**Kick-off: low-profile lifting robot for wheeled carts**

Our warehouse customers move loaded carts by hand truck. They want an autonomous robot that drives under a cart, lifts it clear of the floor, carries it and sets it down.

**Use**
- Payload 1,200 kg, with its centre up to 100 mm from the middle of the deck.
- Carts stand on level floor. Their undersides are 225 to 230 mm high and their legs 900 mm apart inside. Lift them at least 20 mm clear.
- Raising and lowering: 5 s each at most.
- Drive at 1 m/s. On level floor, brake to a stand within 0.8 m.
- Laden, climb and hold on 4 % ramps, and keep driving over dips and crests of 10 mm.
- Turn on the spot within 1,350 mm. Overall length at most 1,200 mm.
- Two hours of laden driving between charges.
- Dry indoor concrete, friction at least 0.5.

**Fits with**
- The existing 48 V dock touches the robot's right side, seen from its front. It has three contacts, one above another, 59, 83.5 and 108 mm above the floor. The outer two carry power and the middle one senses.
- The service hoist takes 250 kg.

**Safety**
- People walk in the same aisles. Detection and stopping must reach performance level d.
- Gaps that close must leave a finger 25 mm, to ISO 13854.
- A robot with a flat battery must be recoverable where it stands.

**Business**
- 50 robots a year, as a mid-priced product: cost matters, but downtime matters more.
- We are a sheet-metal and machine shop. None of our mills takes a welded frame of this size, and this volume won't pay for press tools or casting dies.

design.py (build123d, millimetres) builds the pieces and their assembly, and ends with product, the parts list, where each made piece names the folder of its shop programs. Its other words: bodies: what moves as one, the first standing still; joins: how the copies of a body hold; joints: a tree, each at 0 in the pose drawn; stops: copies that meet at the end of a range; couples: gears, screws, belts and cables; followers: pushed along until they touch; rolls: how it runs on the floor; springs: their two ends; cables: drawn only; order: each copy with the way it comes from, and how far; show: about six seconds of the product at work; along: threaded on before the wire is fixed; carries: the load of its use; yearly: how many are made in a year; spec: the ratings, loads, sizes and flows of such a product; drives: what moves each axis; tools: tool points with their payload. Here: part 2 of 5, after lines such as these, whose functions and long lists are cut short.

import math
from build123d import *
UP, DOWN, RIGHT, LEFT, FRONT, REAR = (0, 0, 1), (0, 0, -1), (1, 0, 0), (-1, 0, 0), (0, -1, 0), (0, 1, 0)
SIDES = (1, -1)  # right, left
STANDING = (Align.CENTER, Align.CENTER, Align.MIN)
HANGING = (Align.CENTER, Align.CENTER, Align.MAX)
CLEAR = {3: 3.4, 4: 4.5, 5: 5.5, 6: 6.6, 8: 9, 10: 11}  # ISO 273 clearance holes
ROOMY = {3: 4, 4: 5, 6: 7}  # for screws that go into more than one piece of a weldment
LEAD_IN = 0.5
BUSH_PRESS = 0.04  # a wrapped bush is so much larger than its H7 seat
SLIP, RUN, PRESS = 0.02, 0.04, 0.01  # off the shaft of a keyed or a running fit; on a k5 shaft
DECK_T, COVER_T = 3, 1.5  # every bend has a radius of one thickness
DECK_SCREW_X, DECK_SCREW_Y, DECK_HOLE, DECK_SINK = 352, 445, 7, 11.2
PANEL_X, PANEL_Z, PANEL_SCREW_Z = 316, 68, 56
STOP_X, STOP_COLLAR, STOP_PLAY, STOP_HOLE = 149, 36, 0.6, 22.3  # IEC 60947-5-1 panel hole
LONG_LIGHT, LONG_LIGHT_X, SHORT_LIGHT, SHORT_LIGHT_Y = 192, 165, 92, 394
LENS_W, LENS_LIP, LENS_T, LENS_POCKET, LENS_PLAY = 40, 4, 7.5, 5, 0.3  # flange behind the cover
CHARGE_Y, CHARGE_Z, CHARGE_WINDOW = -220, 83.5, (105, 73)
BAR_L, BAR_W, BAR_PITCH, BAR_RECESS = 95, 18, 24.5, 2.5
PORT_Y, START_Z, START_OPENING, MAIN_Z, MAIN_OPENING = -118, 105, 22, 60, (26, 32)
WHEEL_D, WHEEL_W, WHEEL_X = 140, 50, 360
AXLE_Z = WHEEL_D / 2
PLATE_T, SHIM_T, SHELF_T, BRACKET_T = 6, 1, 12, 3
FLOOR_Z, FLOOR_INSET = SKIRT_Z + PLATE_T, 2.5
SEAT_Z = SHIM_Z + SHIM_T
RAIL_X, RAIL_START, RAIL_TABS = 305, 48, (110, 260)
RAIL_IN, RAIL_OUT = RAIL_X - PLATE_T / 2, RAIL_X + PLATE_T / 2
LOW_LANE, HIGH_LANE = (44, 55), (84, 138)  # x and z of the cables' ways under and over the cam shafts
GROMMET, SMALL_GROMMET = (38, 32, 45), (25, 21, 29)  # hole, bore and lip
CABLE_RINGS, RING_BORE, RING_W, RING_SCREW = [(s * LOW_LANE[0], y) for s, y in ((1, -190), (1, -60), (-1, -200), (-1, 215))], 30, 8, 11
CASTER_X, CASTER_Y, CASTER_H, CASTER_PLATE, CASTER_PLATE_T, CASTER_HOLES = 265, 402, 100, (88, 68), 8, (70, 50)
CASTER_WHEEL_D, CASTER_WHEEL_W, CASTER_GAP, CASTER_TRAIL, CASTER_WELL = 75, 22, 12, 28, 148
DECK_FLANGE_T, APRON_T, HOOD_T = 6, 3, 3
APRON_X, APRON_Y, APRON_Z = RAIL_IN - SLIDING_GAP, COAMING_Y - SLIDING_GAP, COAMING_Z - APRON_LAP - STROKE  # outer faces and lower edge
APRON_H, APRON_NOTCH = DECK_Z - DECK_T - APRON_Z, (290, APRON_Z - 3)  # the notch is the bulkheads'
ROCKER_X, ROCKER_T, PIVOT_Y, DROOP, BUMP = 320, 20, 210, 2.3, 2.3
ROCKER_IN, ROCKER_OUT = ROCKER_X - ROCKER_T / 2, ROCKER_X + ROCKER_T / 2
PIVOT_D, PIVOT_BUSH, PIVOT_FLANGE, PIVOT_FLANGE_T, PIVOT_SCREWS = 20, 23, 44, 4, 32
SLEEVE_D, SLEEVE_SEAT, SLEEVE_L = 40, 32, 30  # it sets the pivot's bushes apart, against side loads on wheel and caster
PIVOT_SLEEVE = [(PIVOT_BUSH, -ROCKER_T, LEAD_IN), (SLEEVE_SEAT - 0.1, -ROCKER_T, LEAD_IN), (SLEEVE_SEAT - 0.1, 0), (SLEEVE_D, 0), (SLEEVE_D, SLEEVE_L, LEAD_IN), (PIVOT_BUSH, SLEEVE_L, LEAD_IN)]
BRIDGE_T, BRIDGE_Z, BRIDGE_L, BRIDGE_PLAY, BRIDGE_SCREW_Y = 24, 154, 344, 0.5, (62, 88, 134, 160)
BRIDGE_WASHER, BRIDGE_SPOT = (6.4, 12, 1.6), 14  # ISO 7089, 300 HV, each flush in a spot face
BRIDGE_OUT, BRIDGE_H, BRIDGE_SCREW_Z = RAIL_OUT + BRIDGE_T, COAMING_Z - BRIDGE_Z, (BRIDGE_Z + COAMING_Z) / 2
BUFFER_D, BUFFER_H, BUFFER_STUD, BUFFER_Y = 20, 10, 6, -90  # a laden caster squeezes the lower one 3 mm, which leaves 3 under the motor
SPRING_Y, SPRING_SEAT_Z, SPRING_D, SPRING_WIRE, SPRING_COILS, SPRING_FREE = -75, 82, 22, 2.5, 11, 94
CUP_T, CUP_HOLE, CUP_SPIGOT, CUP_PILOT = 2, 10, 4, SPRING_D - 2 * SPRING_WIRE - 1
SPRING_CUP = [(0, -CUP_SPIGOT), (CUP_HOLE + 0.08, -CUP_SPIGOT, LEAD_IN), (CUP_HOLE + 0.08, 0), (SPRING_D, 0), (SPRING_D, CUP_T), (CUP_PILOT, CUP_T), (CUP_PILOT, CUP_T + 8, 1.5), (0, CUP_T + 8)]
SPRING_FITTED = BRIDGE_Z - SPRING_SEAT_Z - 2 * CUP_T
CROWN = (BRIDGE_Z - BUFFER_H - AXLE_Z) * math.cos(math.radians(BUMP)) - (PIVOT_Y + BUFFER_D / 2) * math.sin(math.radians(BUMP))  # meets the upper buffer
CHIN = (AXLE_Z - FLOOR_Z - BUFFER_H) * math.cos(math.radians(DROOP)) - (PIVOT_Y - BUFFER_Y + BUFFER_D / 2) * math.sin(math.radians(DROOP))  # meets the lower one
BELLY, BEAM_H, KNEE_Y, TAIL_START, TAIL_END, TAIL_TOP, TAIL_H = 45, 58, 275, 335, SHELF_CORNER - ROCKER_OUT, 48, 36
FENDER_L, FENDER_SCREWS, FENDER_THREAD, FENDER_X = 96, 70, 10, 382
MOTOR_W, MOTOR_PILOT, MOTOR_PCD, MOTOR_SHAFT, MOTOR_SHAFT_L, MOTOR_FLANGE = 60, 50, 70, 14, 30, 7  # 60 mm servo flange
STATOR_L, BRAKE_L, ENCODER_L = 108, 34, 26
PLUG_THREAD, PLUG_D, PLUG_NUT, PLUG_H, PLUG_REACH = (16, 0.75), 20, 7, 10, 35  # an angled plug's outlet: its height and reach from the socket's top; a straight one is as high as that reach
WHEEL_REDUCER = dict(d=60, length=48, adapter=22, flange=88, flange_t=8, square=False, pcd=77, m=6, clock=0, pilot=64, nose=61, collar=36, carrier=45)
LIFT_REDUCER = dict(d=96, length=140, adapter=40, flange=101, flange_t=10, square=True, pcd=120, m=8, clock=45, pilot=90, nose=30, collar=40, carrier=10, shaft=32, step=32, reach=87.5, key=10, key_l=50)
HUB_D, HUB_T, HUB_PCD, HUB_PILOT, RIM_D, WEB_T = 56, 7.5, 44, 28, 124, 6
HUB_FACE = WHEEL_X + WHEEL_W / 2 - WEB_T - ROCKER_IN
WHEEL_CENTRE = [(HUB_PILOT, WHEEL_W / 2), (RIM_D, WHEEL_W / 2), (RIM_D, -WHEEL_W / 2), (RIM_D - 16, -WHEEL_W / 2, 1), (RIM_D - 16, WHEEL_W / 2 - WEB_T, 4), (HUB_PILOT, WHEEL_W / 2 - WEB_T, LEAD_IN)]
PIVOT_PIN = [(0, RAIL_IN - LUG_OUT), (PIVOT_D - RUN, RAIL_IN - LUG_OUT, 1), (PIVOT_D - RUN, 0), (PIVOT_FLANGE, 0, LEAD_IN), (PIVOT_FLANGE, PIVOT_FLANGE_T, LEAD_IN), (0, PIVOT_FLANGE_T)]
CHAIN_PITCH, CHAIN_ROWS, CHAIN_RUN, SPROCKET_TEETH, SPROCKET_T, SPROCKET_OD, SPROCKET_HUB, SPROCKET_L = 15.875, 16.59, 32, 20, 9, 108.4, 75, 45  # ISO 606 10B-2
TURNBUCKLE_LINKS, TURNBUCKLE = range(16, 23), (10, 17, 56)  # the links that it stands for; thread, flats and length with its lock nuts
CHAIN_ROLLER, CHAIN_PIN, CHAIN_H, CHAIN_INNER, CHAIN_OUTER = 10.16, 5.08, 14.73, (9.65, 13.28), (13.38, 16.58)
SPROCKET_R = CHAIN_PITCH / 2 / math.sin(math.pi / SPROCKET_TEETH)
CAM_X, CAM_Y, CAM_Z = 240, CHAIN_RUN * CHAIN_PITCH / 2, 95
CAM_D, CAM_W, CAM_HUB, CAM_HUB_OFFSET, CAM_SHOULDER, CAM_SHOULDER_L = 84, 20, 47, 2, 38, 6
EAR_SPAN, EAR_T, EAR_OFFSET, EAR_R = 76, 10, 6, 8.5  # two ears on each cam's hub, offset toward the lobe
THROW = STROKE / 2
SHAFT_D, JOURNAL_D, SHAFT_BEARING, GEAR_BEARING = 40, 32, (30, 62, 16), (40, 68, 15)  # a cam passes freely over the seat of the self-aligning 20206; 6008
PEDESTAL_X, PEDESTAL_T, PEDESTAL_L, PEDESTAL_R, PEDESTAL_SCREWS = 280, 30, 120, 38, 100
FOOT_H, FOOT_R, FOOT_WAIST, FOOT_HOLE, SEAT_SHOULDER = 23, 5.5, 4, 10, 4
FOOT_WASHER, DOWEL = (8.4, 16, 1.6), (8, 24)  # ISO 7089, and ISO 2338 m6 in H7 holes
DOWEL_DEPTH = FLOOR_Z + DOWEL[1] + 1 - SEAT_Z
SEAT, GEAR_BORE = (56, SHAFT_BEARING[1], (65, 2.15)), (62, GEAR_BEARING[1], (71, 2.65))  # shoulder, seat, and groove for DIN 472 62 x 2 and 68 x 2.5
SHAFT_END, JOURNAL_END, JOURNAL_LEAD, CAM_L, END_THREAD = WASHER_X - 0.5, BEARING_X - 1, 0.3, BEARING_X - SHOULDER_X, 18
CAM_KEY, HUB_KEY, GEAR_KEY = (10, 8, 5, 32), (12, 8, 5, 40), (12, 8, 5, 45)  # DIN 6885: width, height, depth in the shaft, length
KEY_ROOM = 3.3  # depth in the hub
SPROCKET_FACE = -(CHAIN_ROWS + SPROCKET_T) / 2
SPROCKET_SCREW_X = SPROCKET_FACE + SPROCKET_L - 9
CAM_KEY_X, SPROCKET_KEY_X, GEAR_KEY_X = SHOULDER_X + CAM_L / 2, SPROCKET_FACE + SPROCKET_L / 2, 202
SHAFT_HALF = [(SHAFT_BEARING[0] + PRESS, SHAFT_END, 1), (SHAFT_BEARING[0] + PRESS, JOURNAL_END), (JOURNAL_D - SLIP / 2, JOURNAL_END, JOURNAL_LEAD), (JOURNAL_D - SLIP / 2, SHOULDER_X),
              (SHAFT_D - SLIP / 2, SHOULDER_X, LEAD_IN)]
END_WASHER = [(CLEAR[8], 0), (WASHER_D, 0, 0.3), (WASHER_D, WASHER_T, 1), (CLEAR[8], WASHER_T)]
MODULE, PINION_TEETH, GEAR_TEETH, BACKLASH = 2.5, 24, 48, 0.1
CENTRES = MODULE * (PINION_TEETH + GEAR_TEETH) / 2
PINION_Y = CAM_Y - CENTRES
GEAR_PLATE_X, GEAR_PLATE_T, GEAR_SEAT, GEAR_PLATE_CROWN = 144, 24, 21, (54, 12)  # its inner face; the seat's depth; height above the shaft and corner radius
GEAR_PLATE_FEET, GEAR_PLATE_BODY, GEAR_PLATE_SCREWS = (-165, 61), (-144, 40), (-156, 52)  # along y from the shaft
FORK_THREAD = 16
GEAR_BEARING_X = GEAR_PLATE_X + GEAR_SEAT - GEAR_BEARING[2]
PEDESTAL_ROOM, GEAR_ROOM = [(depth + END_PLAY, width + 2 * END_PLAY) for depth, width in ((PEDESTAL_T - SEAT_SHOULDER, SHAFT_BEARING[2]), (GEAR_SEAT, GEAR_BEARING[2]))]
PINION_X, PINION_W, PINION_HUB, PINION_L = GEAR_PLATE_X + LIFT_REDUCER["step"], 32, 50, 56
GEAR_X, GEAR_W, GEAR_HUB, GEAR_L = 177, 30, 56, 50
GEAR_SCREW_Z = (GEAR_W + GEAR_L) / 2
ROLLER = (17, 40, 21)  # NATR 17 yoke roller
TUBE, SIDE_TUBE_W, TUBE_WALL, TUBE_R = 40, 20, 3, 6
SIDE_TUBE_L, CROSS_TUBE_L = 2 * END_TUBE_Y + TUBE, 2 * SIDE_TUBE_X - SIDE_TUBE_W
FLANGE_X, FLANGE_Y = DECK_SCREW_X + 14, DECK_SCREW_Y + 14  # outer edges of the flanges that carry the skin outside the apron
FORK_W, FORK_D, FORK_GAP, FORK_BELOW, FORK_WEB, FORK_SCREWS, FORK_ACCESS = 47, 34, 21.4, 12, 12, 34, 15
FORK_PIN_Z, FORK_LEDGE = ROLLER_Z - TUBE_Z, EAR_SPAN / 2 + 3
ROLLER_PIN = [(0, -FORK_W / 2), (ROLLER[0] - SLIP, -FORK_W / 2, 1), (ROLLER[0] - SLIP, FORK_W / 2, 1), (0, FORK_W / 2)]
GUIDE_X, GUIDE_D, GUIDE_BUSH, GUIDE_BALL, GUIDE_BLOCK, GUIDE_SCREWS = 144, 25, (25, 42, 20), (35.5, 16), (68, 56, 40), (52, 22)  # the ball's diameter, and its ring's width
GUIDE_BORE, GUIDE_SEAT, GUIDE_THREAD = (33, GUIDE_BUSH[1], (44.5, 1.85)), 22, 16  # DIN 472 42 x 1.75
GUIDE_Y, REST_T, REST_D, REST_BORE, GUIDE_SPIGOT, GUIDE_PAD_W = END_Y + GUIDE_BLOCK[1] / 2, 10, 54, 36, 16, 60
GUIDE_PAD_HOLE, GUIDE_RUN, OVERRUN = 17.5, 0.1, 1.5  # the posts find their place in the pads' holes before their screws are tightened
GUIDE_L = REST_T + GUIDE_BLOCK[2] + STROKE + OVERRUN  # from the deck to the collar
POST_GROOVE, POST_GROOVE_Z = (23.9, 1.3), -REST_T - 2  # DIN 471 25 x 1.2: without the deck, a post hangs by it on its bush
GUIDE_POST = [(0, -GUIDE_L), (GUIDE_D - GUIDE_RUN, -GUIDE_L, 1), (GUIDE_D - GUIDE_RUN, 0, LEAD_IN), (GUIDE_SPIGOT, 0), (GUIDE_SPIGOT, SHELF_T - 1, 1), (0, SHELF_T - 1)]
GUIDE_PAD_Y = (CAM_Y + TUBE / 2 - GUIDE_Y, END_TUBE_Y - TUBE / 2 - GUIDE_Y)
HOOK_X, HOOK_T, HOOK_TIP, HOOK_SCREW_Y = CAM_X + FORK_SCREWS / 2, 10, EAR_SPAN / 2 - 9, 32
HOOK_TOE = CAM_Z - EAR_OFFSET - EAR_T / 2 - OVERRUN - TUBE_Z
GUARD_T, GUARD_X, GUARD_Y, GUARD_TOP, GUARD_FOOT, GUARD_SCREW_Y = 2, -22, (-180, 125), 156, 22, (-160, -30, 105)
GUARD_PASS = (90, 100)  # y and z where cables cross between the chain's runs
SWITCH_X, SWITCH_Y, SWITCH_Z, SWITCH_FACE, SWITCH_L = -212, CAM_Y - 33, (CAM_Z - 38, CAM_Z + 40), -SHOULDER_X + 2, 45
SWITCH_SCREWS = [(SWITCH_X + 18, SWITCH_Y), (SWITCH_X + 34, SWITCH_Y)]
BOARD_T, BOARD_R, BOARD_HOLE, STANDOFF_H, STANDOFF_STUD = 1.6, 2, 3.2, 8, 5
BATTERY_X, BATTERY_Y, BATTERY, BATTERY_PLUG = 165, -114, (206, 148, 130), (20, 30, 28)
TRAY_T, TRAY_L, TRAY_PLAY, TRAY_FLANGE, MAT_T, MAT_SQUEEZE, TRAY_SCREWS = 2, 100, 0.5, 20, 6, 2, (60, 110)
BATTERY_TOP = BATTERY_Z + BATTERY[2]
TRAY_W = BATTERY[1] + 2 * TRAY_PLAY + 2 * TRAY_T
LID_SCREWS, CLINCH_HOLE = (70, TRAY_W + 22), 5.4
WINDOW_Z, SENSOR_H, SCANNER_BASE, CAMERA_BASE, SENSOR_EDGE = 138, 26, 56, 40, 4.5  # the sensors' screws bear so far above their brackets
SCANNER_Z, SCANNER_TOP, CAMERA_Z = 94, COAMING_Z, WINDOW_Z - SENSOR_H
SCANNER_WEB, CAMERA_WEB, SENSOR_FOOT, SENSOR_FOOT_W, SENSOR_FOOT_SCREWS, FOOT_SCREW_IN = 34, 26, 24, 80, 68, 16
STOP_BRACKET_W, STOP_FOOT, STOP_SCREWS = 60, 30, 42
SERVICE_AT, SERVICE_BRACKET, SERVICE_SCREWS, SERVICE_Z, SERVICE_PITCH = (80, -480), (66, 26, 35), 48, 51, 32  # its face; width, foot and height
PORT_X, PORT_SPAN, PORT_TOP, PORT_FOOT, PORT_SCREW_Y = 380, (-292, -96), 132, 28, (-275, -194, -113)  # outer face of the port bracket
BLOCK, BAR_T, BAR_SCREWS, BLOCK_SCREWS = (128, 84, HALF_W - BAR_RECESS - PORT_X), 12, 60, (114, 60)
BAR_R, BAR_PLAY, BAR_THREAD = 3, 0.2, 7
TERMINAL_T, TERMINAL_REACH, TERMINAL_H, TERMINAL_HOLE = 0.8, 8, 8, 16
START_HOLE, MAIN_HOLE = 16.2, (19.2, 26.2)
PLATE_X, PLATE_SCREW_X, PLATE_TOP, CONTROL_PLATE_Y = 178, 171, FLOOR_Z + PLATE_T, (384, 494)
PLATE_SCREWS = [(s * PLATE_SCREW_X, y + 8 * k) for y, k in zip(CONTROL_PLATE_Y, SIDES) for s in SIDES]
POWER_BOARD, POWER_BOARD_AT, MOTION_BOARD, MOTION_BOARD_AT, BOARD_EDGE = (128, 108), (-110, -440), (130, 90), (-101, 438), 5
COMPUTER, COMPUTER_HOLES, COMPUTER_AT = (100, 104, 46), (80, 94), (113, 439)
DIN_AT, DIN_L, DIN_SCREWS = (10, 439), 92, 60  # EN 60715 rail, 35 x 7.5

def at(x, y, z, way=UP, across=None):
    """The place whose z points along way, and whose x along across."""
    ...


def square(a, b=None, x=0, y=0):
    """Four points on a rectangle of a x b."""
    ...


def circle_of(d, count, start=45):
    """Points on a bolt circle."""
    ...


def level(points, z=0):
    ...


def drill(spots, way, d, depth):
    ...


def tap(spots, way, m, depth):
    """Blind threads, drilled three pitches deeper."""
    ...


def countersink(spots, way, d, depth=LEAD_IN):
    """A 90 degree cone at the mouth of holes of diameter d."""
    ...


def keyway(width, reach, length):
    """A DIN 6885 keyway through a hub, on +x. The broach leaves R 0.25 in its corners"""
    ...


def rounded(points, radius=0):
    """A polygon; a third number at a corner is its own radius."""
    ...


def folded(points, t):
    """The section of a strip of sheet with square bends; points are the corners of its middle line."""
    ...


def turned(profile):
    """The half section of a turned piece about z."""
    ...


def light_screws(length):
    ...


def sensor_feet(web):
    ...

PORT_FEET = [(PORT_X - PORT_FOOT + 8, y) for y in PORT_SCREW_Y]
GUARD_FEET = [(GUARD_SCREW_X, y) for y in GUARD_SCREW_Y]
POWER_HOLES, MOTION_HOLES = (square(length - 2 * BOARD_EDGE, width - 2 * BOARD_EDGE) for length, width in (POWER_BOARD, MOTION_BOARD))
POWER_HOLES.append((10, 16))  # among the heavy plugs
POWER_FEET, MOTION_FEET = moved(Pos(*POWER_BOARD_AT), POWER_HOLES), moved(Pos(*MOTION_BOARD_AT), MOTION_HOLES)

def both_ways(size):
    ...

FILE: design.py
# ---------------------------------------------------------------- deck frame
def tube(length, width=TUBE):
    """Along x, on z = 0."""
    with BuildPart() as piece:
        with BuildSketch(Plane.YZ):
            with Locations((0, TUBE / 2)):
                RectangleRounded(width, TUBE, TUBE_R)
                RectangleRounded(width - 2 * TUBE_WALL, TUBE - 2 * TUBE_WALL, TUBE_R - TUBE_WALL, mode=Mode.SUBTRACT)
        extrude(amount=length / 2, both=True)
    return piece.part


def make_side_tube():
    return tube(SIDE_TUBE_L, SIDE_TUBE_W)


def make_cross_tube():
    return tube(CROSS_TUBE_L)


def strip(half, width, t, threads_at=()):
    """A flat strip along x, from y = 0 and z = 0, with threads for the skin's screws."""
    with BuildPart() as piece:
        Box(2 * half, width, t, align=(Align.CENTER, Align.MIN, Align.MIN))
        for x, y in threads_at:
            drill([(x, y, t)], DOWN, 5, t)
            countersink([(x, y, t)], DOWN, 5)
    return piece.part


def make_side_apron():
    return strip(APRON_Y, APRON_H, APRON_T)


def make_end_apron():
    return strip(APRON_X - APRON_T, APRON_H, APRON_T)


def make_side_flange():
    return strip(FLANGE_Y, FLANGE_X - APRON_X, DECK_FLANGE_T, [(k * DECK_SCREW_Y, DECK_SCREW_X - APRON_X) for k in (-1, 0, 1)])


def make_end_flange():
    return strip(APRON_X, FLANGE_Y - APRON_Y, DECK_FLANGE_T, [(0, DECK_SCREW_Y - APRON_Y)])


FORK_HOLES = [(s * CAM_X + x, 0) for s in SIDES for x in both_ways(FORK_SCREWS)]


def make_lift_tube():
    with BuildPart() as piece:
        add(tube(CROSS_TUBE_L))
        drill(level(FORK_HOLES), UP, CLEAR[8], TUBE_WALL)
        drill(level(FORK_HOLES, TUBE), DOWN, FORK_ACCESS, TUBE_WALL)  # the forks' screws and their driver pass here
    return piece.part


def make_guide_pad():
    with BuildPart() as piece:
        with BuildSketch():
            with Locations((0, sum(GUIDE_PAD_Y) / 2)):
                Rectangle(GUIDE_PAD_W, GUIDE_PAD_Y[1] - GUIDE_PAD_Y[0])
        extrude(amount=SHELF_T)
        drill([(0, 0, 0)], UP, GUIDE_PAD_HOLE, SHELF_T)
    return piece.part


# ---------------------------------------------------------------- rockers and wheels
ROCKER_OUTLINE = [(BUFFER_Y - 13, -CHIN, 3), (-62, -CHIN, 10), (-30, -BELLY, 20), (30, -BELLY, 20), (62, -BEAM_H / 2, 30), (KNEE_Y + 10, -BEAM_H / 2, 30), (TAIL_START + 5, TAIL_TOP - TAIL_H, 20),
                  (TAIL_END, TAIL_TOP - TAIL_H, 3), (TAIL_END, TAIL_TOP, 5), (TAIL_START - 25, TAIL_TOP, 30), (KNEE_Y, BEAM_H / 2, 30), (70, BEAM_H / 2, 30), (22, CROWN, 8), (-22, CROWN, 8),
                  (-55, SPRING_SEAT_Z - AXLE_Z, 6), (BUFFER_Y - 13, SPRING_SEAT_Z - AXLE_Z, 3)]


def make_right_rocker():
    """A beam about the axle, x to the rear and y up; its outer face looks along +z."""
    face = ROCKER_T / 2
    with BuildPart() as beam:
        extrude(rounded(ROCKER_OUTLINE), amount=ROCKER_T / 2, both=True)
        for x, d in ((0, WHEEL_REDUCER["pilot"]), (PIVOT_Y, SLEEVE_SEAT)):
            drill([(x, 0, face)], DOWN, d, ROCKER_T)
            countersink([(x, 0, face)], DOWN, d)
            countersink([(x, 0, -face)], UP, d)
        drill(level(circle_of(WHEEL_REDUCER["pcd"], 4, 0), face), DOWN, WHEEL_REDUCER["m"], ROCKER_T)
        drill([(SPRING_Y, SPRING_SEAT_Z - AXLE_Z, 0)], FRONT, CUP_HOLE, SPRING_SEAT_Z - AXLE_Z + CHIN)
    return beam.part


def make_left_rocker():
    with BuildPart() as beam:
        add(mirror(make_right_rocker(), Plane.XY, mode=Mode.PRIVATE))
    return beam.part


BRIDGE_HOLES = [s * y for s in SIDES for y in BRIDGE_SCREW_Y]


def make_bridge():
    """A bar along x with y up, on the rails' outer faces at z = 0; its tongue fills the gap between them.

    It ties the front and rear rail together, and seats the spring and the upper buffer.
    """
    row, middle = BRIDGE_H / 2, ROCKER_X - RAIL_OUT
    with BuildPart() as bridge:
        Box(BRIDGE_L, BRIDGE_H, BRIDGE_T, align=(Align.CENTER, Align.MIN, Align.MIN))
        Box(2 * (RAIL_START - BRIDGE_PLAY), BRIDGE_H, PLATE_T, align=(Align.CENTER, Align.MIN, Align.MAX))
        drill([(x, row, 0) for x in BRIDGE_HOLES], UP, ROOMY[6], BRIDGE_T)
        drill([(x, row, BRIDGE_T) for x in BRIDGE_HOLES], DOWN, BRIDGE_SPOT, BRIDGE_WASHER[2])
        tap([(x, row, BRIDGE_T) for x in both_ways(FENDER_SCREWS)], DOWN, 4, FENDER_THREAD)
        tap([(0, 0, middle)], REAR, 6, BUFFER_STUD + 4)
        drill([(x, 0, middle) for x in both_ways(2 * SPRING_Y)], REAR, CUP_HOLE, BRIDGE_H)
    return bridge.part


def make_wheel_guard():
    """It roofs the tyre, low enough to leave the slot's full height to the deck's rim."""
    t, row = COVER_T, COVER_T + BRIDGE_H / 2
    with BuildPart() as guard:
        extrude(Plane.XZ * folded([(FENDER_X - BRIDGE_OUT, t / 2), (t / 2, t / 2), (t / 2, row + 8)], t), amount=FENDER_L / 2, both=True)
        drill([(0, y, row) for y in both_ways(FENDER_SCREWS)], RIGHT, CLEAR[4], t)
    return guard.part


def make_rocker_spring():
    with BuildPart() as spring:
        Cylinder(SPRING_D / 2, SPRING_FITTED, align=STANDING)
        drill([(0, 0, 0)], UP, SPRING_D - 2 * SPRING_WIRE, SPRING_FITTED)
    return spring.part


def revolved(profile):
    with BuildPart() as piece:
        revolve(turned(profile), Axis.Z)
    return piece.part


def make_pivot_sleeve():
    return revolved(PIVOT_SLEEVE)


def make_spring_cup():
    """The press fit holds it while it is put in; afterwards the spring does."""
    return revolved(SPRING_CUP)


def make_pivot_pin():
    with BuildPart() as pin:
        revolve(turned(PIVOT_PIN), Axis.Z)
        drill(level(circle_of(PIVOT_SCREWS, 2, 90)), UP, CLEAR[5], PIVOT_FLANGE_T)
    return pin.part


def make_wheel_centre():
    with BuildPart() as centre:
        revolve(turned(WHEEL_CENTRE), Axis.Z)
        drill(level(circle_of(HUB_PCD, 6, 0), WHEEL_W / 2), DOWN, CLEAR[6], WEB_T)
    return centre.part


def make_tyre():
    """Crowned by one degree from the middle, which is also the mould's draft."""
    edge = WHEEL_D / 2 - WHEEL_W / 2 * math.tan(math.radians(1))
    with BuildPart() as tyre:
        revolve(Plane.XZ * rounded([(RIM_D / 2, -WHEEL_W / 2), (edge, -WHEEL_W / 2, 3), (WHEEL_D / 2, 0), (edge, WHEEL_W / 2, 3), (RIM_D / 2, WHEEL_W / 2)]), Axis.Z)
    return tyre.part


# ---------------------------------------------------------------- lift
SHAFT_KEYS = [(s * CAM_KEY_X, JOURNAL_D, CAM_KEY) for s in SIDES] + [(SPROCKET_KEY_X, SHAFT_D, HUB_KEY), (GEAR_KEY_X, SHAFT_D, GEAR_KEY)]


def make_cam_shaft():
    """All keyways lie in one line, so the cams are in phase. The front shaft leaves the gear's keyway and bearing seat empty."""
    with BuildPart() as shaft:
        revolve(turned([(0, SHAFT_END), *SHAFT_HALF, *[(d, -z, *c) for d, z, *c in SHAFT_HALF[::-1]], (0, -SHAFT_END)]), Axis.Z)
        with Locations((0, 0, GEAR_BEARING_X)):
            Cylinder((SHAFT_D + PRESS) / 2, GEAR_BEARING[2], align=STANDING)
        for s in SIDES:
            tap([(0, 0, s * SHAFT_END)], (0, 0, -s), 8, END_THREAD)
        for z, d, (width, _, depth, length) in SHAFT_KEYS:
            with BuildSketch(Plane.YZ.offset(d / 2 - depth)):
                with Locations((0, z)):
                    SlotOverall(length, width, rotation=90)
            extrude(amount=2 * depth, mode=Mode.SUBTRACT)
    return shaft.part


def make_cam():
    """An eccentric with its lobe on +x. The hub reaches to the bearing's inner ring; it has an ear each way, so one cam serves both sides."""
    with BuildPart() as cam:
        with Locations((THROW, 0)):
            Cylinder(CAM_D / 2, CAM_W, align=STANDING)
        with BuildSketch() as hub:
            with Locations((CAM_HUB_OFFSET, 0)):
                Circle(CAM_HUB / 2)
            with Locations((EAR_OFFSET, 0)):
                SlotOverall(EAR_SPAN, EAR_T, rotation=90)
            fillet(hub.vertices().sort_by_distance((CAM_HUB_OFFSET, 0, 0))[:4], EAR_R)
        extrude(amount=CAM_L - CAM_SHOULDER_L)
        Cylinder(CAM_SHOULDER / 2, CAM_L, align=STANDING)
        drill([(0, 0, 0)], UP, JOURNAL_D, CAM_L)
        countersink([(0, 0, 0)], UP, JOURNAL_D)
        keyway(CAM_KEY[0], JOURNAL_D / 2 + KEY_ROOM, CAM_L)
    return cam.part


def make_end_washer():
    return revolved(END_WASHER)


def footed(feet, body, crown, radius):
    """The outline of a bearing block about its shaft: two feet, a waist that leaves room for their washers, and a body with rounded shoulders."""
    base = SEAT_Z - CAM_Z
    left, right = ([(foot, base), (foot, base + FOOT_H, 1), (side - s * FOOT_WAIST, base + FOOT_H, FOOT_R), (side, base + 2 * FOOT_H, 10), (side, crown, radius)] for s, foot, side in zip((-1, 1), feet, body))
    return rounded(right + left[::-1])


def foot_holes(screws, z):
    drill([(x, SEAT_Z - CAM_Z, z) for x in screws], REAR, FOOT_HOLE, FOOT_H)


def bearing_seat(clear, size, groove, depth, width):
    """A seat from the face at z = 0, with a shoulder below and a circlip's groove above."""
    drill([(0, 0, 0)], DOWN, clear, 2 * depth)
    drill([(0, 0, 0)], DOWN, size, depth)
    drill([(0, 0, width - depth)], UP, *groove)
    countersink([(0, 0, 0)], DOWN, size)


def make_pedestal():
    with BuildPart() as block:
        extrude(footed(both_ways(PEDESTAL_L), both_ways(2 * PEDESTAL_R), PEDESTAL_R + 1, PEDESTAL_R - 1), amount=PEDESTAL_T, dir=DOWN)
        bearing_seat(*SEAT, *PEDESTAL_ROOM)
        foot_holes(both_ways(PEDESTAL_SCREWS), -PEDESTAL_T / 2)
        drill([(0, SEAT_Z - CAM_Z, -PEDESTAL_T / 2)], REAR, DOWEL[0], DOWEL_DEPTH)
        countersink([(0, SEAT_Z - CAM_Z, -PEDESTAL_T / 2)], REAR, DOWEL[0])
    return block.part


def make_gear_plate():
    """It holds the reducer and a third bearing of the rear shaft. x points forward, at the reducer."""
    feet, body, screws = ([-y for y in pair[::-1]] for pair in (GEAR_PLATE_FEET, GEAR_PLATE_BODY, GEAR_PLATE_SCREWS))
    with BuildPart() as plate:
        extrude(footed(feet, body, *GEAR_PLATE_CROWN), amount=GEAR_PLATE_T, dir=DOWN)
        bearing_seat(*GEAR_BORE, *GEAR_ROOM)
        drill([(CENTRES, 0, 0)], DOWN, LIFT_REDUCER["pilot"], GEAR_PLATE_T)
        countersink([(CENTRES, 0, 0)], DOWN, LIFT_REDUCER["pilot"])
        drill([(CENTRES + x, y, 0) for x, y in circle_of(LIFT_REDUCER["pcd"], 4)], DOWN, LIFT_REDUCER["m"], GEAR_PLATE_T)
        foot_holes(screws, -GEAR_PLATE_T / 2)
    return plate.part


def shim(width, span, holes):
    """A pack of leaves, picked at assembly to level the cams and to bring the gear plate to its shaft; drawn as one leaf"""
    with BuildPart() as piece:
        with BuildSketch():
            with Locations((0, sum(span) / 2)):
                RectangleRounded(width, span[1] - span[0], 2)
            with Locations([(0, y) for y in holes]):
                Circle(FOOT_HOLE / 2, mode=Mode.SUBTRACT)
        extrude(amount=SHIM_T)
    return piece.part


def make_pedestal_pad():
    return shim(PEDESTAL_T, both_ways(PEDESTAL_L), (0, *both_ways(PEDESTAL_SCREWS)))


def make_gear_pad():
    return shim(GEAR_PLATE_T, GEAR_PLATE_FEET, GEAR_PLATE_SCREWS)


def spur(teeth):
    """Involute teeth of 20 degrees, one of them on +x."""
    pitch = MODULE * teeth / 2
    base, root, tip = pitch * math.cos(math.radians(20)), pitch - 1.25 * MODULE, pitch + MODULE
    involute = lambda r: math.tan(math.acos(base / r)) - math.acos(base / r)
    half = lambda r: (math.pi * MODULE / 2 - BACKLASH) / (2 * pitch) + involute(pitch) - involute(max(r, base))
    flank = [max(base, root) + (tip - max(base, root)) * (k / 5) ** 1.5 for k in range(6)]
    with BuildSketch() as outline:
        with BuildLine():
            for k in range(teeth):
                on = lambda r, side, k=k: Vector(r, 0).rotate(Axis.Z, math.degrees(side * half(r)) + k * 360 / teeth)
                for side in SIDES:
                    Spline([on(r, side) for r in flank])
                    if root < base:
                        Line(on(root, side), on(base, side))
                RadiusArc(on(tip, 1), on(tip, -1), tip)
                RadiusArc(on(root, -1, k + 1), on(root, 1), root)
        make_face()
    return outline.sketch


def make_gear():
    with BuildPart() as gear:
        extrude(spur(GEAR_TEETH), amount=GEAR_W, dir=UP)
        Cylinder(GEAR_HUB / 2, GEAR_L, align=STANDING)
        chamfer(gear.edges().group_by(Axis.Z)[-1], 1)
        drill([(0, 0, 0)], UP, SHAFT_D, GEAR_L)
        countersink([(0, 0, 0)], UP, SHAFT_D)
        countersink([(0, 0, GEAR_L)], DOWN, SHAFT_D)
        keyway(GEAR_KEY[0], SHAFT_D / 2 + KEY_ROOM, GEAR_L)
        drill([(0, 0, GEAR_SCREW_Z)], LEFT, 8, GEAR_HUB)
    return gear.part


PINION_KEY_TOP = LIFT_REDUCER["shaft"] / 2 + KEY_ROOM


def make_pinion():
    with BuildPart() as pinion:
        extrude(spur(PINION_TEETH), amount=PINION_W, dir=UP)
        Cylinder(PINION_HUB / 2, PINION_L, align=STANDING)
        chamfer(pinion.edges().group_by(Axis.Z)[-1], 1)
        drill([(0, 0, 0)], UP, LIFT_REDUCER["shaft"], PINION_L)
        countersink([(0, 0, 0)], UP, LIFT_REDUCER["shaft"])
        countersink([(0, 0, PINION_L)], DOWN, LIFT_REDUCER["shaft"])
        keyway(LIFT_REDUCER["key"], PINION_KEY_TOP, PINION_L)
    return pinion.part


def make_roller_fork():
    """Its web reaches rearward as a ledge, with a thread for the hook on either side."""
    height = FORK_BELOW - FORK_PIN_Z
    with BuildPart() as fork:
        Box(FORK_W, FORK_D, height, align=HANGING)
        Box(FORK_W, FORK_LEDGE, FORK_WEB, align=(Align.CENTER, Align.MIN, Align.MAX))
        drill([(x, HOOK_SCREW_Y, 0) for x in both_ways(FORK_SCREWS)], DOWN, 5, FORK_WEB)
        with Locations((0, 0, -FORK_WEB)):
            Box(FORK_GAP, FORK_D, height, align=HANGING, mode=Mode.SUBTRACT)
        drill([(-FORK_W / 2, 0, FORK_PIN_Z)], RIGHT, ROLLER[0], FORK_W)
        countersink([(-FORK_W / 2, 0, FORK_PIN_Z)], RIGHT, ROLLER[0])
        tap([(x, 0, 0) for x in both_ways(FORK_SCREWS)], DOWN, 8, FORK_THREAD)
        drill([(FORK_SCREWS / 2, 0, FORK_PIN_Z)], FRONT, 5, FORK_D)
    return fork.part


def make_deck_hook():
    """x points rearward from the cam shaft, and y up from the fork's ledge. Its head lies on that, right above the toe."""
    nose, back, sole = TUBE / 2 + 2, FORK_LEDGE + HOOK_T, HOOK_TOE - HOOK_T
    outline = [(nose, 0), (FORK_LEDGE, 0), (FORK_LEDGE, HOOK_TOE, 3), (HOOK_TIP, HOOK_TOE, 1), (HOOK_TIP, sole, 3), (back, sole, 8), (back, HOOK_T, 8), (nose, HOOK_T, 2)]
    with BuildPart() as hook:
        extrude(rounded(outline), amount=HOOK_T / 2, both=True)
        drill([(HOOK_SCREW_Y, 0, 0)], REAR, CLEAR[5], HOOK_T)
    return hook.part


def make_roller_pin():
    return revolved(ROLLER_PIN)


def make_guide_block():
    """Its top is at z = 0, and its back, with four threads, at +y."""
    width, depth, height = GUIDE_BLOCK
    with BuildPart() as block:
        extrude(rounded([(-width / 2, depth / 2), (-width / 2, -depth / 2, 8), (width / 2, -depth / 2, 8), (width / 2, depth / 2)]), amount=height, dir=DOWN)
        bearing_seat(*GUIDE_BORE, GUIDE_SEAT, GUIDE_BALL[1])
        tap([(x, depth / 2, z) for x, z in square(*GUIDE_SCREWS, 0, -height / 2)], FRONT, 8, GUIDE_THREAD)
    return block.part

def make_guide_post():
    with BuildPart() as post:
        revolve(turned(GUIDE_POST), Axis.Z)
        with BuildSketch(Plane.XY.offset(POST_GROOVE_Z)):
            Circle(GUIDE_D / 2)
            Circle(POST_GROOVE[0] / 2, mode=Mode.SUBTRACT)
        extrude(amount=POST_GROOVE[1], mode=Mode.SUBTRACT)
        tap([(0, 0, -GUIDE_L)], UP, 8, END_THREAD)
        tap([(0, 0, GUIDE_POST[-1][1])], DOWN, 8, END_THREAD)
    return post.part


def make_rest_pad():
    with BuildPart() as ring:
        Cylinder(REST_D / 2, REST_T, align=STANDING)
        drill([(0, 0, 0)], UP, REST_BORE, REST_T)
    return ring.part


def make_chain_guard():
    """A wall between the chain and the signal cables; the turnbuckles are reached from above and from the right."""
    wall = GUARD_X - GUARD_T / 2
    with BuildPart() as guard:
        section = folded([(GUARD_X - GUARD_FOOT, GUARD_T / 2), (wall, GUARD_T / 2), (wall, GUARD_TOP - FLOOR_Z)], GUARD_T)
        extrude(Plane.XZ.offset(-GUARD_Y[0]) * section, amount=GUARD_Y[1] - GUARD_Y[0], dir=REAR)
        drill(level(GUARD_FEET), UP, CLEAR[4], GUARD_T)
        drill([(GUARD_X, GUARD_PASS[0], GUARD_PASS[1] - FLOOR_Z)], LEFT, GROMMET[0], GUARD_T)
    return guard.part


def angle_bracket(foot, height, span):
    """An upright whose outer face is at x = 0, on a foot toward +x."""
    t = BRACKET_T
    extrude(Plane.XZ.offset(-span[0]) * folded([(foot, t / 2), (t / 2, t / 2), (t / 2, height)], t), amount=span[1] - span[0], dir=REAR)


def make_switch_bracket():
    with BuildPart() as bracket:
        angle_bracket(SWITCH_SCREWS[1][0] - SWITCH_X + 8, SWITCH_Z[1] + 13 - FLOOR_Z, both_ways(20))
        drill([(0, 0, z - FLOOR_Z) for z in SWITCH_Z], RIGHT, 12.5, BRACKET_T)
        drill([(x - SWITCH_X, 0, 0) for x, _ in SWITCH_SCREWS], UP, CLEAR[4], BRACKET_T)
    return bracket.part


# ---------------------------------------------------------------- brackets, trays and boards
def sensor_bracket(base, web, z):
    """A shelf under the sensor's axis, a web at +x, and a foot that is wider than the shelf, so that a driver reaches its screws."""
    t, top = BRACKET_T, z - FLOOR_Z
    with BuildPart() as bracket:
        extrude(Plane.XZ * folded([(web - SENSOR_FOOT, t / 2), (web - t / 2, t / 2), (web - t / 2, top - t / 2), (-base / 2, top - t / 2)], t), amount=SENSOR_FOOT_W / 2, both=True)
        half = [(SENSOR_FOOT_W / 2, 0), (SENSOR_FOOT_W / 2, 20), (base / 2, 45), (base / 2, top)]
        extrude(Plane.YZ * rounded(half + [(-y, z) for y, z in half[::-1]]), amount=base, both=True, mode=Mode.INTERSECT)
        drill(level(sensor_feet(web)), UP, CLEAR[4], t)
        drill(level(square(base - 2 * SENSOR_EDGE), top), DOWN, 3, t)
    return bracket.part


def make_scanner_bracket():
    return sensor_bracket(SCANNER_BASE, SCANNER_WEB, SCANNER_Z)


def make_camera_bracket():
    return sensor_bracket(CAMERA_BASE, CAMERA_WEB, CAMERA_Z)


def make_stop_bracket():
    """The stop button sits on it, so that the service panel comes off alone."""
    with BuildPart() as bracket:
        angle_bracket(STOP_FOOT, PANEL_Z + 20 - FLOOR_Z, both_ways(STOP_BRACKET_W))
        drill([(0, 0, PANEL_Z - FLOOR_Z)], RIGHT, STOP_HOLE, BRACKET_T)
        drill([(STOP_FOOT - 8, y, 0) for y in both_ways(STOP_SCREWS)], UP, CLEAR[4], BRACKET_T)
    return bracket.part


def make_service_bracket():
    """It holds the brake release and the socket for a hand charger just behind the service panel."""
    width, foot, height = SERVICE_BRACKET
    with BuildPart() as bracket:
        angle_bracket(foot, height, both_ways(width))
        drill([(0, y, SERVICE_Z - FLOOR_Z) for y in both_ways(SERVICE_PITCH)], RIGHT, START_HOLE, BRACKET_T)
        drill([(foot - 8, y, 0) for y in both_ways(SERVICE_SCREWS)], UP, CLEAR[4], BRACKET_T)
    return bracket.part


def make_port_bracket():
    """It carries the charge block, the start button and the main switch. Its x points inward and its y forward."""
    with BuildPart() as bracket:
        angle_bracket(PORT_FOOT, PORT_TOP - FLOOR_Z, (-PORT_SPAN[1], -PORT_SPAN[0]))
        with BuildSketch(Plane.YZ):
            with Locations((-CHARGE_Y, CHARGE_Z - FLOOR_Z)):
                RectangleRounded(BAR_SCREWS + 20, 2 * BAR_PITCH + 16, 6)
                with Locations(square(*BLOCK_SCREWS)):
                    Circle(CLEAR[4] / 2)
            with Locations((-PORT_Y, START_Z - FLOOR_Z)):
                Circle(START_HOLE / 2)
            with Locations((-PORT_Y, MAIN_Z - FLOOR_Z)):
                RectangleRounded(*MAIN_HOLE, 0.5)
        extrude(amount=BRACKET_T, mode=Mode.SUBTRACT)
        drill([(PORT_X - x, -y, 0) for x, y in PORT_FEET], UP, CLEAR[4], BRACKET_T)
    return bracket.part


BARS = (BAR_PITCH, 0, -BAR_PITCH)  # plus, dock sense, minus
BAR_HOLES = [(x, y) for y in BARS for x in both_ways(BAR_SCREWS)]
TERMINAL_HOLES = [(-TERMINAL_REACH / 2, y) for y in BARS]  # each terminal lies on its bar, with no plastic under its screw


def make_charge_block():
    with BuildPart() as block:
        with BuildSketch():
            RectangleRounded(*BLOCK[:2], 3)
        extrude(amount=-BLOCK[2])
        with BuildSketch():
            with Locations([(0, y) for y in BARS]):
                RectangleRounded(BAR_L + BAR_PLAY, BAR_W + BAR_PLAY, BAR_R)
        extrude(amount=-BAR_T, mode=Mode.SUBTRACT)
        drill(level(BAR_HOLES), DOWN, CLEAR[4], BLOCK[2])
        drill(level(TERMINAL_HOLES), DOWN, TERMINAL_HOLE, BLOCK[2])
        drill(level(square(*BLOCK_SCREWS)), DOWN, 4, BLOCK[2])
    return block.part


def make_charge_bar():
    with BuildPart() as bar:
        with BuildSketch():
            RectangleRounded(BAR_L, BAR_W, BAR_R)  # corners as the pocket's cutter leaves them
        extrude(amount=BAR_T)
        tap([(x, 0, 0) for x in (0, *both_ways(BAR_SCREWS))], UP, 4, BAR_THREAD)
    return bar.part


def make_battery_tray():
    t, wall, top = TRAY_T, (TRAY_W - TRAY_T) / 2, BATTERY_TOP - FLOOR_Z
    half = [(wall, t / 2), (wall, top - t / 2), (TRAY_W / 2 + TRAY_FLANGE, top - t / 2)]
    with BuildPart() as tray:
        extrude(Plane.YZ * folded([(-y, z) for y, z in half[::-1]] + half, t), amount=TRAY_L / 2, both=True)
        drill(level(square(*TRAY_SCREWS)), UP, CLEAR[4], t)
        drill(level(square(*LID_SCREWS), top), DOWN, CLINCH_HOLE, t)
    return tray.part


def make_battery_mat():
    with BuildPart() as mat:
        with BuildSketch():
            RectangleRounded(TRAY_L, BATTERY[1] - 6, 5)
            with Locations(square(*TRAY_SCREWS)):
                Circle(6, mode=Mode.SUBTRACT)  # round the tray's screw heads
        extrude(amount=MAT_T)
    return mat.part


def make_battery_lid():
    """It presses the battery a third of the way into the foam mat, and its two lips hold it sideways."""
    t, lip = TRAY_T, BATTERY[0] / 2 + TRAY_PLAY + 1.5 * TRAY_T
    with BuildPart() as lid:
        extrude(Plane.XZ * folded([(-lip, -18), (-lip, t / 2), (lip, t / 2), (lip, -18)], t), amount=20, both=True)
        with BuildSketch():
            RectangleRounded(TRAY_L, TRAY_W + 2 * TRAY_FLANGE, 5)
        extrude(amount=t)
        drill(level(square(*LID_SCREWS)), UP, CLEAR[4], t)
    return lid.part


COMPUTER_FEET = square(*COMPUTER_HOLES, *COMPUTER_AT)
DIN_FEET = [(DIN_AT[0] + x, DIN_AT[1]) for x in both_ways(DIN_SCREWS)]


def make_control_plate():
    """Its origin is the middle of its front edge. It lies on the floor, which takes its heat."""
    front, rear = CONTROL_PLATE_Y
    with BuildPart() as plate:
        extrude(rounded([(PLATE_X, 0), (PLATE_X, rear - front), (-PLATE_X, rear - front), (-PLATE_X, 0)], 4), amount=PLATE_T, dir=UP)
        for d, points in ((CLEAR[4], PLATE_SCREWS), (3, MOTION_FEET), (4, COMPUTER_FEET + DIN_FEET)):
            drill([(x, y - front, 0) for x, y in points], UP, d, PLATE_T)
    return plate.part


def bare_board(size, holes):
    with BuildPart() as board:
        with BuildSketch():
            RectangleRounded(*size, BOARD_R)
            with Locations(holes):
                Circle(BOARD_HOLE / 2, mode=Mode.SUBTRACT)
        extrude(amount=BOARD_T)
    return board.part


def make_power_board():
    return bare_board(POWER_BOARD, POWER_HOLES)


def make_motion_board():
    return bare_board(MOTION_BOARD, MOTION_HOLES)


def make_long_light_board():
    return bare_board((LONG_LIGHT + 2 * LENS_LIP, LENS_W), light_screws(LONG_LIGHT))


def make_short_light_board():
    return bare_board((SHORT_LIGHT + 2 * LENS_LIP, LENS_W), light_screws(SHORT_LIGHT))


# ---------------------------------------------------------------- bought: fasteners and bearings
SOCKET = {3: 2.5, 4: 3, 5: 4, 6: 5, 8: 6}
CAP_HEAD, BUTTON_HEAD = {3: 5.5, 4: 7, 5: 8.5, 6: 10, 8: 13}, {3: 5.7, 4: 7.6, 5: 9.5, 8: 14}


def hexagon(flats, z, depth, mode=Mode.ADD):
    with BuildSketch(Plane.XY.offset(z)) as section:
        RegularPolygon(flats / 2, 6, major_radius=False)
    extrude(section.sketch, amount=depth, mode=mode)


def make_screw(standard):
    """ISO 4762 cap, ISO 7380 button, ISO 10642 countersunk and ISO 4026 set screws, by their names."""
    kind, size = standard.split(" M")
    m, length = (int(n) for n in size.split("x"))
    with BuildPart() as screw:
        Cylinder(m / 2, length, align=HANGING)
        if kind == "ISO4762":
            Cylinder(CAP_HEAD[m] / 2, m, align=STANDING)
            hexagon(SOCKET[m], m, -0.55 * m, Mode.SUBTRACT)
        elif kind == "ISO7380":
            revolve(Plane.XZ * rounded([(0, 0), (BUTTON_HEAD[m] / 2, 0), (BUTTON_HEAD[m] / 2, 0.1 * m), (0.7 * m, 0.55 * m, 0.5 * m), (0, 0.55 * m)]), Axis.Z)
            hexagon(0.63 * m, 0.55 * m, -0.35 * m, Mode.SUBTRACT)
        elif kind == "ISO10642":
            Cone(m / 2, 1.12 * m, 0.62 * m, align=HANGING)
            hexagon(0.6 * m, 0, -0.38 * m, Mode.SUBTRACT)
        else:
            hexagon(m / 2, 0, -0.35 * m, Mode.SUBTRACT)
    return screw.part


def make_nut(m, flats, height):
    with BuildPart() as nut:
        hexagon(flats, 0, height)
        drill([(0, 0, 0)], UP, m, height)
    return nut.part


def make_lock_nut():
    with BuildPart() as nut:
        hexagon(5.5, 0, 2.4)
        Cylinder(2.6, 4, align=STANDING)
        drill([(0, 0, 0)], UP, 3, 4)
    return nut.part


def make_clinch_nut():
    return revolved([(4, -0.9), (CLINCH_HOLE, -0.9), (CLINCH_HOLE, 0), (7.9, 0), (7.9, 2), (4, 2)])


def make_standoff(m, flats, stud):
    with BuildPart() as standoff:
        hexagon(flats, 0, STANDOFF_H)
        Cylinder(m / 2, stud, align=HANGING)
        drill([(0, 0, STANDOFF_H)], DOWN, m, STANDOFF_H - 1)
    return standoff.part


def make_key(width, height, depth, length):
    with BuildPart() as key:
        with BuildSketch():
            SlotOverall(length, width)
        extrude(amount=height)
    return key.part


def make_dowel(d, length):
    return revolved([(0, 0), (d, 0, d / 10), (d, length, d / 10), (0, length)])


def make_ring(bore, outside, width):
    return revolved([(bore, 0), (outside, 0), (outside, width), (bore, width)])


def make_bearing(bore, outside, width, split):
    """The inner ring, and the outer ring with its balls and seals."""
    return make_ring(bore, split, width), make_ring(split + 0.6, outside, width)


def make_circlip(bore, outside, thick):
    with BuildPart() as clip:
        add(make_ring(bore, outside, thick))
        keyway(0.15 * bore, outside, thick)
    return clip.part


def make_pivot_bush():
    return revolved([(PIVOT_D, -10), (PIVOT_BUSH + BUSH_PRESS, -10, LEAD_IN), (PIVOT_BUSH + BUSH_PRESS, 0), (30, 0), (30, 1.5), (PIVOT_D, 1.5)])


def make_guide_bush():
    """The ball that the post slides in, and the ring that it swivels in."""
    (bore, seat, length), (ball, width) = GUIDE_BUSH, GUIDE_BALL
    with BuildPart() as inner:
        Sphere(ball / 2)
        Box(seat, seat, length, mode=Mode.INTERSECT)
        Cylinder(bore / 2, length, mode=Mode.SUBTRACT)
    with BuildPart() as outer:
        Cylinder(seat / 2, width)
        Sphere(ball / 2 + 0.02, mode=Mode.SUBTRACT)
    return inner.part, outer.part


def make_buffer():
    with BuildPart() as buffer:
        Cylinder(BUFFER_D / 2, BUFFER_H, align=STANDING)
        Cylinder(3, BUFFER_STUD, align=HANGING)
    return buffer.part


def make_grommet(hole, bore, lip, panel):
    half = panel / 2
    return revolved([(bore, -half - 2, 1), (lip, -half - 2, 1), (lip, -half), (hole, -half), (hole, half), (lip, half), (lip, half + 2, 1), (bore, half + 2, 1)])


def make_cable_ring():
    """An open ring across y, on a foot with one screw."""
    high = LOW_LANE[1] - FLOOR_Z
    with BuildPart() as ring:
        with BuildSketch(Plane.XZ):
            Rectangle(12, high, align=(Align.CENTER, Align.MIN))
            with Locations((0, high)):
                Circle(RING_BORE / 2 + 2)
                Circle(RING_BORE / 2, mode=Mode.SUBTRACT)
                Rectangle(3, RING_BORE, align=(Align.CENTER, Align.MIN), mode=Mode.SUBTRACT)
        extrude(amount=RING_W / 2, both=True)
        Box(12, RING_SCREW + 6, BRACKET_T, align=(Align.CENTER, Align.MIN, Align.MIN))
        drill([(0, RING_SCREW, 0)], UP, CLEAR[4], BRACKET_T)
    return ring.part


def make_ring_terminal():
    with BuildPart() as terminal:
        with BuildSketch():
            with Locations((TERMINAL_REACH / 2, 0)):
                SlotOverall(TERMINAL_REACH + 7.5, 7.4)
        extrude(amount=TERMINAL_T)
        with Locations((TERMINAL_REACH, 0)):
            Cylinder(2.25, TERMINAL_H, align=STANDING)
        drill([(0, 0, 0)], UP, 4.3, TERMINAL_T)
    return terminal.part


# ---------------------------------------------------------------- bought: motors, reducers, chain and casters
MOTOR_SOCKETS = {"power": -STATOR_L + 14, "encoder": -STATOR_L - BRAKE_L - ENCODER_L / 2}  # along the motor, on its +x side
MOTOR_SOCKET_TOP = MOTOR_W / 2 + 8


def motor_section():
    with BuildSketch() as section:
        RectangleRounded(MOTOR_W, MOTOR_W, 6)
        with Locations(circle_of(MOTOR_PCD + 6, 4)):
            Circle(8.5, mode=Mode.SUBTRACT)  # the screws' driver passes along the corners
    return section.sketch


def motor_socket(name):
    with Locations(at(0, 0, MOTOR_SOCKETS[name], RIGHT) * Pos(0, 0, MOTOR_W / 2 - 2)):
        Cylinder(PLUG_THREAD[0] / 2, MOTOR_SOCKET_TOP - MOTOR_W / 2 + 2, align=STANDING)


def make_motor_plug(angled):
    """Its nut reaches down over the socket, whose top is at z = 0; the lead leaves along +x if it is angled, else upward."""
    with BuildPart() as plug:
        revolve(turned([(0, 0), (PLUG_THREAD[0], 0), (PLUG_THREAD[0], -PLUG_NUT), (PLUG_D, -PLUG_NUT, LEAD_IN), (PLUG_D, 2 * PLUG_H, 3), (0, 2 * PLUG_H)]), Axis.Z)
        with Locations(at(0, 0, PLUG_H, RIGHT) if angled else Pos()):
            Cylinder(PLUG_H - 3.5, PLUG_REACH, align=STANDING)
    return plug.part


WHEEL_PLUGS = {"power": (RIGHT, LEFT), "encoder": (REAR, RIGHT)}  # where their leads point, on the right and the left motor


def wheel_plug_places(name):
    x = ROCKER_IN - WHEEL_REDUCER["length"] + MOTOR_SOCKETS[name]
    return [at(s * x, 0, AXLE_Z + MOTOR_SOCKET_TOP, UP, way) for s, way in zip(SIDES, WHEEL_PLUGS[name])]


def lift_plug_place(name):
    return Pos(GEAR_PLATE_X - LIFT_REDUCER["length"] + MOTOR_SOCKETS[name], PINION_Y, CAM_Z + MOTOR_SOCKET_TOP)


def make_servo_stator():
    with BuildPart() as stator:
        with BuildSketch():
            RectangleRounded(MOTOR_W, MOTOR_W, 4)
        extrude(amount=-MOTOR_FLANGE)
        extrude(motor_section(), amount=-STATOR_L)
        Cylinder(MOTOR_PILOT / 2 - SLIP / 2, 3, align=STANDING)
        motor_socket("power")
        drill([(0, 0, 3)], DOWN, MOTOR_SHAFT + 0.1, STATOR_L + 3)
        drill([(0, 0, -14)], DOWN, 31, STATOR_L - 28)
        drill(level(circle_of(MOTOR_PCD, 4)), DOWN, CLEAR[5], MOTOR_FLANGE)
    return stator.part


def make_servo_brake():
    with BuildPart() as brake:
        extrude(Pos(0, 0, -STATOR_L) * motor_section(), amount=-BRAKE_L)
        drill([(0, 0, -STATOR_L)], DOWN, MOTOR_SHAFT + 0.1, BRAKE_L)
    return brake.part


def make_servo_encoder():
    with BuildPart() as encoder:
        extrude(Pos(0, 0, -STATOR_L - BRAKE_L) * motor_section(), amount=-ENCODER_L)
        motor_socket("encoder")
        drill([(0, 0, -STATOR_L - BRAKE_L)], DOWN, MOTOR_SHAFT + 0.1, 12)
    return encoder.part


def shaft_key(d, width, start, end, proud):
    """The key that comes fitted in a bought shaft, on +x."""
    with BuildSketch(Plane.YZ) as key:
        with Locations((0, (start + end) / 2)):
            SlotOverall(end - start, width, rotation=90)
    extrude(key.sketch, amount=d / 2 + proud)


def make_servo_rotor():
    with BuildPart() as rotor:
        with Locations((0, 0, MOTOR_SHAFT_L)):
            Cylinder(MOTOR_SHAFT / 2, MOTOR_SHAFT_L + STATOR_L + BRAKE_L + 10, align=HANGING)
        with Locations((0, 0, -14.1)):
            Cylinder(15, STATOR_L - 28.2, align=HANGING)
        shaft_key(MOTOR_SHAFT, 5, 8, MOTOR_SHAFT_L - 2, 2)
    return rotor.part


CARRIER = (44, 20)  # diameter and length of a reducer's output carrier


def make_reducer_case(size):
    """Its flange's face is at z = 0, with the nose toward +z."""
    with BuildPart() as case:
        Cylinder(size["d"] / 2, size["length"] - size["adapter"], align=HANGING)
        Cylinder(size["pilot"] / 2 - SLIP / 2, size["nose"], align=STANDING)
        chamfer(case.edges().group_by(Axis.Z)[-1], LEAD_IN)
        with BuildSketch():
            RectangleRounded(size["flange"], size["flange"], 6) if size["square"] else Circle(size["flange"] / 2)
        extrude(amount=-size["flange_t"])
        with BuildSketch(Plane.XY.offset(-size["length"])):
            RectangleRounded(MOTOR_W, MOTOR_W, 4)
        extrude(amount=size["adapter"])
        drill([(0, 0, size["carrier"])], UP, size["collar"] + 0.1, size["nose"])
        drill([(0, 0, size["carrier"] + 0.1)], DOWN, CARRIER[0] + 0.1, CARRIER[1] + 0.2)
        drill([(0, 0, -size["length"])], UP, 24.1, size["length"] + size["carrier"])
        drill([(0, 0, -size["length"])], UP, MOTOR_PILOT, 4)
        drill(level(circle_of(size["pcd"], 4, size["clock"])), DOWN, CLEAR[size["m"]], size["flange_t"])
        drill(level(circle_of(MOTOR_PCD, 4), -size["length"]), UP, 5, 12)
    return case.part


def carrier(size, end):
    with Locations((0, 0, size["carrier"])):
        Cylinder(CARRIER[0] / 2, CARRIER[1], align=HANGING)
        Cylinder(size["collar"] / 2, end - size["carrier"], align=STANDING)


def make_wheel_reducer_output():
    with BuildPart() as output:
        carrier(WHEEL_REDUCER, HUB_FACE)
        with Locations((0, 0, HUB_FACE)):
            Cylinder(HUB_D / 2, HUB_T, align=HANGING)
            Cylinder(HUB_PILOT / 2 - SLIP / 2, 4, align=STANDING)
        drill(level(circle_of(HUB_PCD, 6, 0), HUB_FACE), DOWN, 6, HUB_T)
    return output.part


def make_lift_reducer_output():
    size = LIFT_REDUCER
    with BuildPart() as output:
        carrier(size, size["step"])
        Cylinder(size["shaft"] / 2 - SLIP / 2, size["reach"], align=STANDING)
        shaft_key(size["shaft"], size["key"], size["reach"] - 2 - size["key_l"], size["reach"] - 2, 3)
        drill([(0, 0, size["reach"])], DOWN, 8, END_THREAD)
    return output.part


def make_reducer_input(size):
    """The keyed sleeve for the motor's shaft, and the first sun's stem; the planets are not drawn."""
    with BuildPart() as sleeve:
        with Locations((0, 0, 5 - size["length"])):
            Cylinder(12, 35, align=STANDING)
            Cylinder(6, size["length"] - 5.1 + size["carrier"] - CARRIER[1], align=STANDING)
            Cylinder(MOTOR_SHAFT / 2, MOTOR_SHAFT_L - 5, align=STANDING, mode=Mode.SUBTRACT)
            Box(MOTOR_SHAFT / 2 + 2.3, 5, MOTOR_SHAFT_L - 5, align=(Align.MIN, Align.CENTER, Align.MIN), mode=Mode.SUBTRACT)
    return sleeve.part


def make_sprocket():
    """Two rows of ISO 606 teeth, with a gap and the keyway on +x and the set screw opposite."""
    seat, flank, t = 0.505 * CHAIN_ROLLER, 0.12 * CHAIN_ROLLER * (SPROCKET_TEETH + 2), math.radians(70 - 45 / SPROCKET_TEETH)
    end = Vector(SPROCKET_R - seat * math.cos(t), seat * math.sin(t))
    centre = Vector(SPROCKET_R - (seat + flank) * math.cos(t), (seat + flank) * math.sin(t))
    tip = centre + (end - centre).rotate(Axis.Z, 15)
    other = lambda p: Vector(p.X, -p.Y)
    with BuildSketch() as gap:
        with BuildLine():
            ThreePointArc(end, (SPROCKET_R - seat, 0), other(end))
            RadiusArc(other(end), other(tip), flank)
            Line(other(tip), tip)
            RadiusArc(tip, end, flank)
        make_face()
    with BuildPart() as sprocket:
        with BuildSketch(*[Plane.XY.offset(z) for z in both_ways(CHAIN_ROWS)]):
            Circle(SPROCKET_OD / 2)
            with PolarLocations(0, SPROCKET_TEETH):
                add(gap.sketch, mode=Mode.SUBTRACT)
        extrude(amount=SPROCKET_T / 2, both=True)
        with Locations((0, 0, SPROCKET_FACE)):
            Cylinder(SPROCKET_HUB / 2, SPROCKET_L, align=STANDING)
        Cylinder(SHAFT_D / 2, 2 * SPROCKET_L, mode=Mode.SUBTRACT)
        keyway(HUB_KEY[0], SHAFT_D / 2 + KEY_ROOM, SPROCKET_L)
        drill([(0, 0, SPROCKET_SCREW_X)], LEFT, 8, SPROCKET_HUB / 2)
    return sprocket.part


def chain_links():
    """The middle of each link, in a loop round two sprockets on the x axis."""
    half = [Vector(-CAM_Y + k * CHAIN_PITCH, SPROCKET_R) for k in range(CHAIN_RUN)]
    half += [Vector(CAM_Y, 0) + Vector(0, SPROCKET_R).rotate(Axis.Z, -k * 360 / SPROCKET_TEETH) for k in range(SPROCKET_TEETH // 2)]
    pins = half + [-p for p in half]
    return [Location((p + q) / 2, (0, 0, math.degrees(math.atan2(q.Y - p.Y, q.X - p.X)))) for p, q in zip(pins, pins[1:] + pins[:1])]


def chain_link(outer):
    """An outer link with its pins, or one row's inner link with its rollers."""
    between, over = CHAIN_OUTER if outer else CHAIN_INNER
    rows = both_ways(CHAIN_ROWS) if outer else [0]
    with BuildPart() as link:
        with BuildSketch(*[Plane.XY.offset(z + side) for z in rows for side in (between / 2, -over / 2)]):
            SlotCenterToCenter(CHAIN_PITCH, CHAIN_H)
        extrude(amount=(over - between) / 2)
        with GridLocations(CHAIN_PITCH, 0, 2, 1):
            if outer:
                Cylinder(CHAIN_PIN / 2, CHAIN_ROWS + over + 3)
            else:
                Cylinder(CHAIN_ROLLER / 2, between)
                Cylinder(CHAIN_PIN / 2 + 0.04, over, mode=Mode.SUBTRACT)
    return link.part.solid()


def make_turnbuckle():
    """Two forked anchors, with a right and a left thread, in a hexagon sleeve between lock nuts; along x, and drawn as one"""
    (thread, flats, length), span = TURNBUCKLE, len(TURNBUCKLE_LINKS) * CHAIN_PITCH
    with BuildPart() as buckle:
        with BuildSketch(Plane.YZ):
            RegularPolygon(flats / 2, 6, major_radius=False)
        extrude(amount=length / 2, both=True)
        Cylinder(thread / 2, span - 24, rotation=(0, 90, 0))
        with GridLocations(span - 12, 0, 2, 1):
            Box(24, CHAIN_H, CHAIN_ROWS + CHAIN_INNER[1])
        with GridLocations(span, 0, 2, 1):
            Box(CHAIN_H + 1, CHAIN_H, CHAIN_ROWS - CHAIN_INNER[1], mode=Mode.SUBTRACT)
            Cylinder(CHAIN_PIN / 2 + 0.04, 2 * CHAIN_ROWS, mode=Mode.SUBTRACT)
    return buckle.part.solid()


def make_chain():
    inner, outer, buckle, places = chain_link(False), chain_link(True), make_turnbuckle(), chain_links()
    links = []
    for k, place in enumerate(places):
        along = k % (len(places) // 2)
        if along == TURNBUCKLE_LINKS[len(TURNBUCKLE_LINKS) // 2]:
            links.append(buckle.moved(place))
        elif along not in TURNBUCKLE_LINKS:
            links += [outer.moved(place)] if k % 2 else [inner.moved(place * Pos(0, 0, z)) for z in both_ways(CHAIN_ROWS)]
    return Part(Compound(links).wrapped)


CASTER_HEAD_Z, CASTER_AXLE_Z = -CASTER_PLATE_T - 12, CASTER_WHEEL_D / 2 - CASTER_H
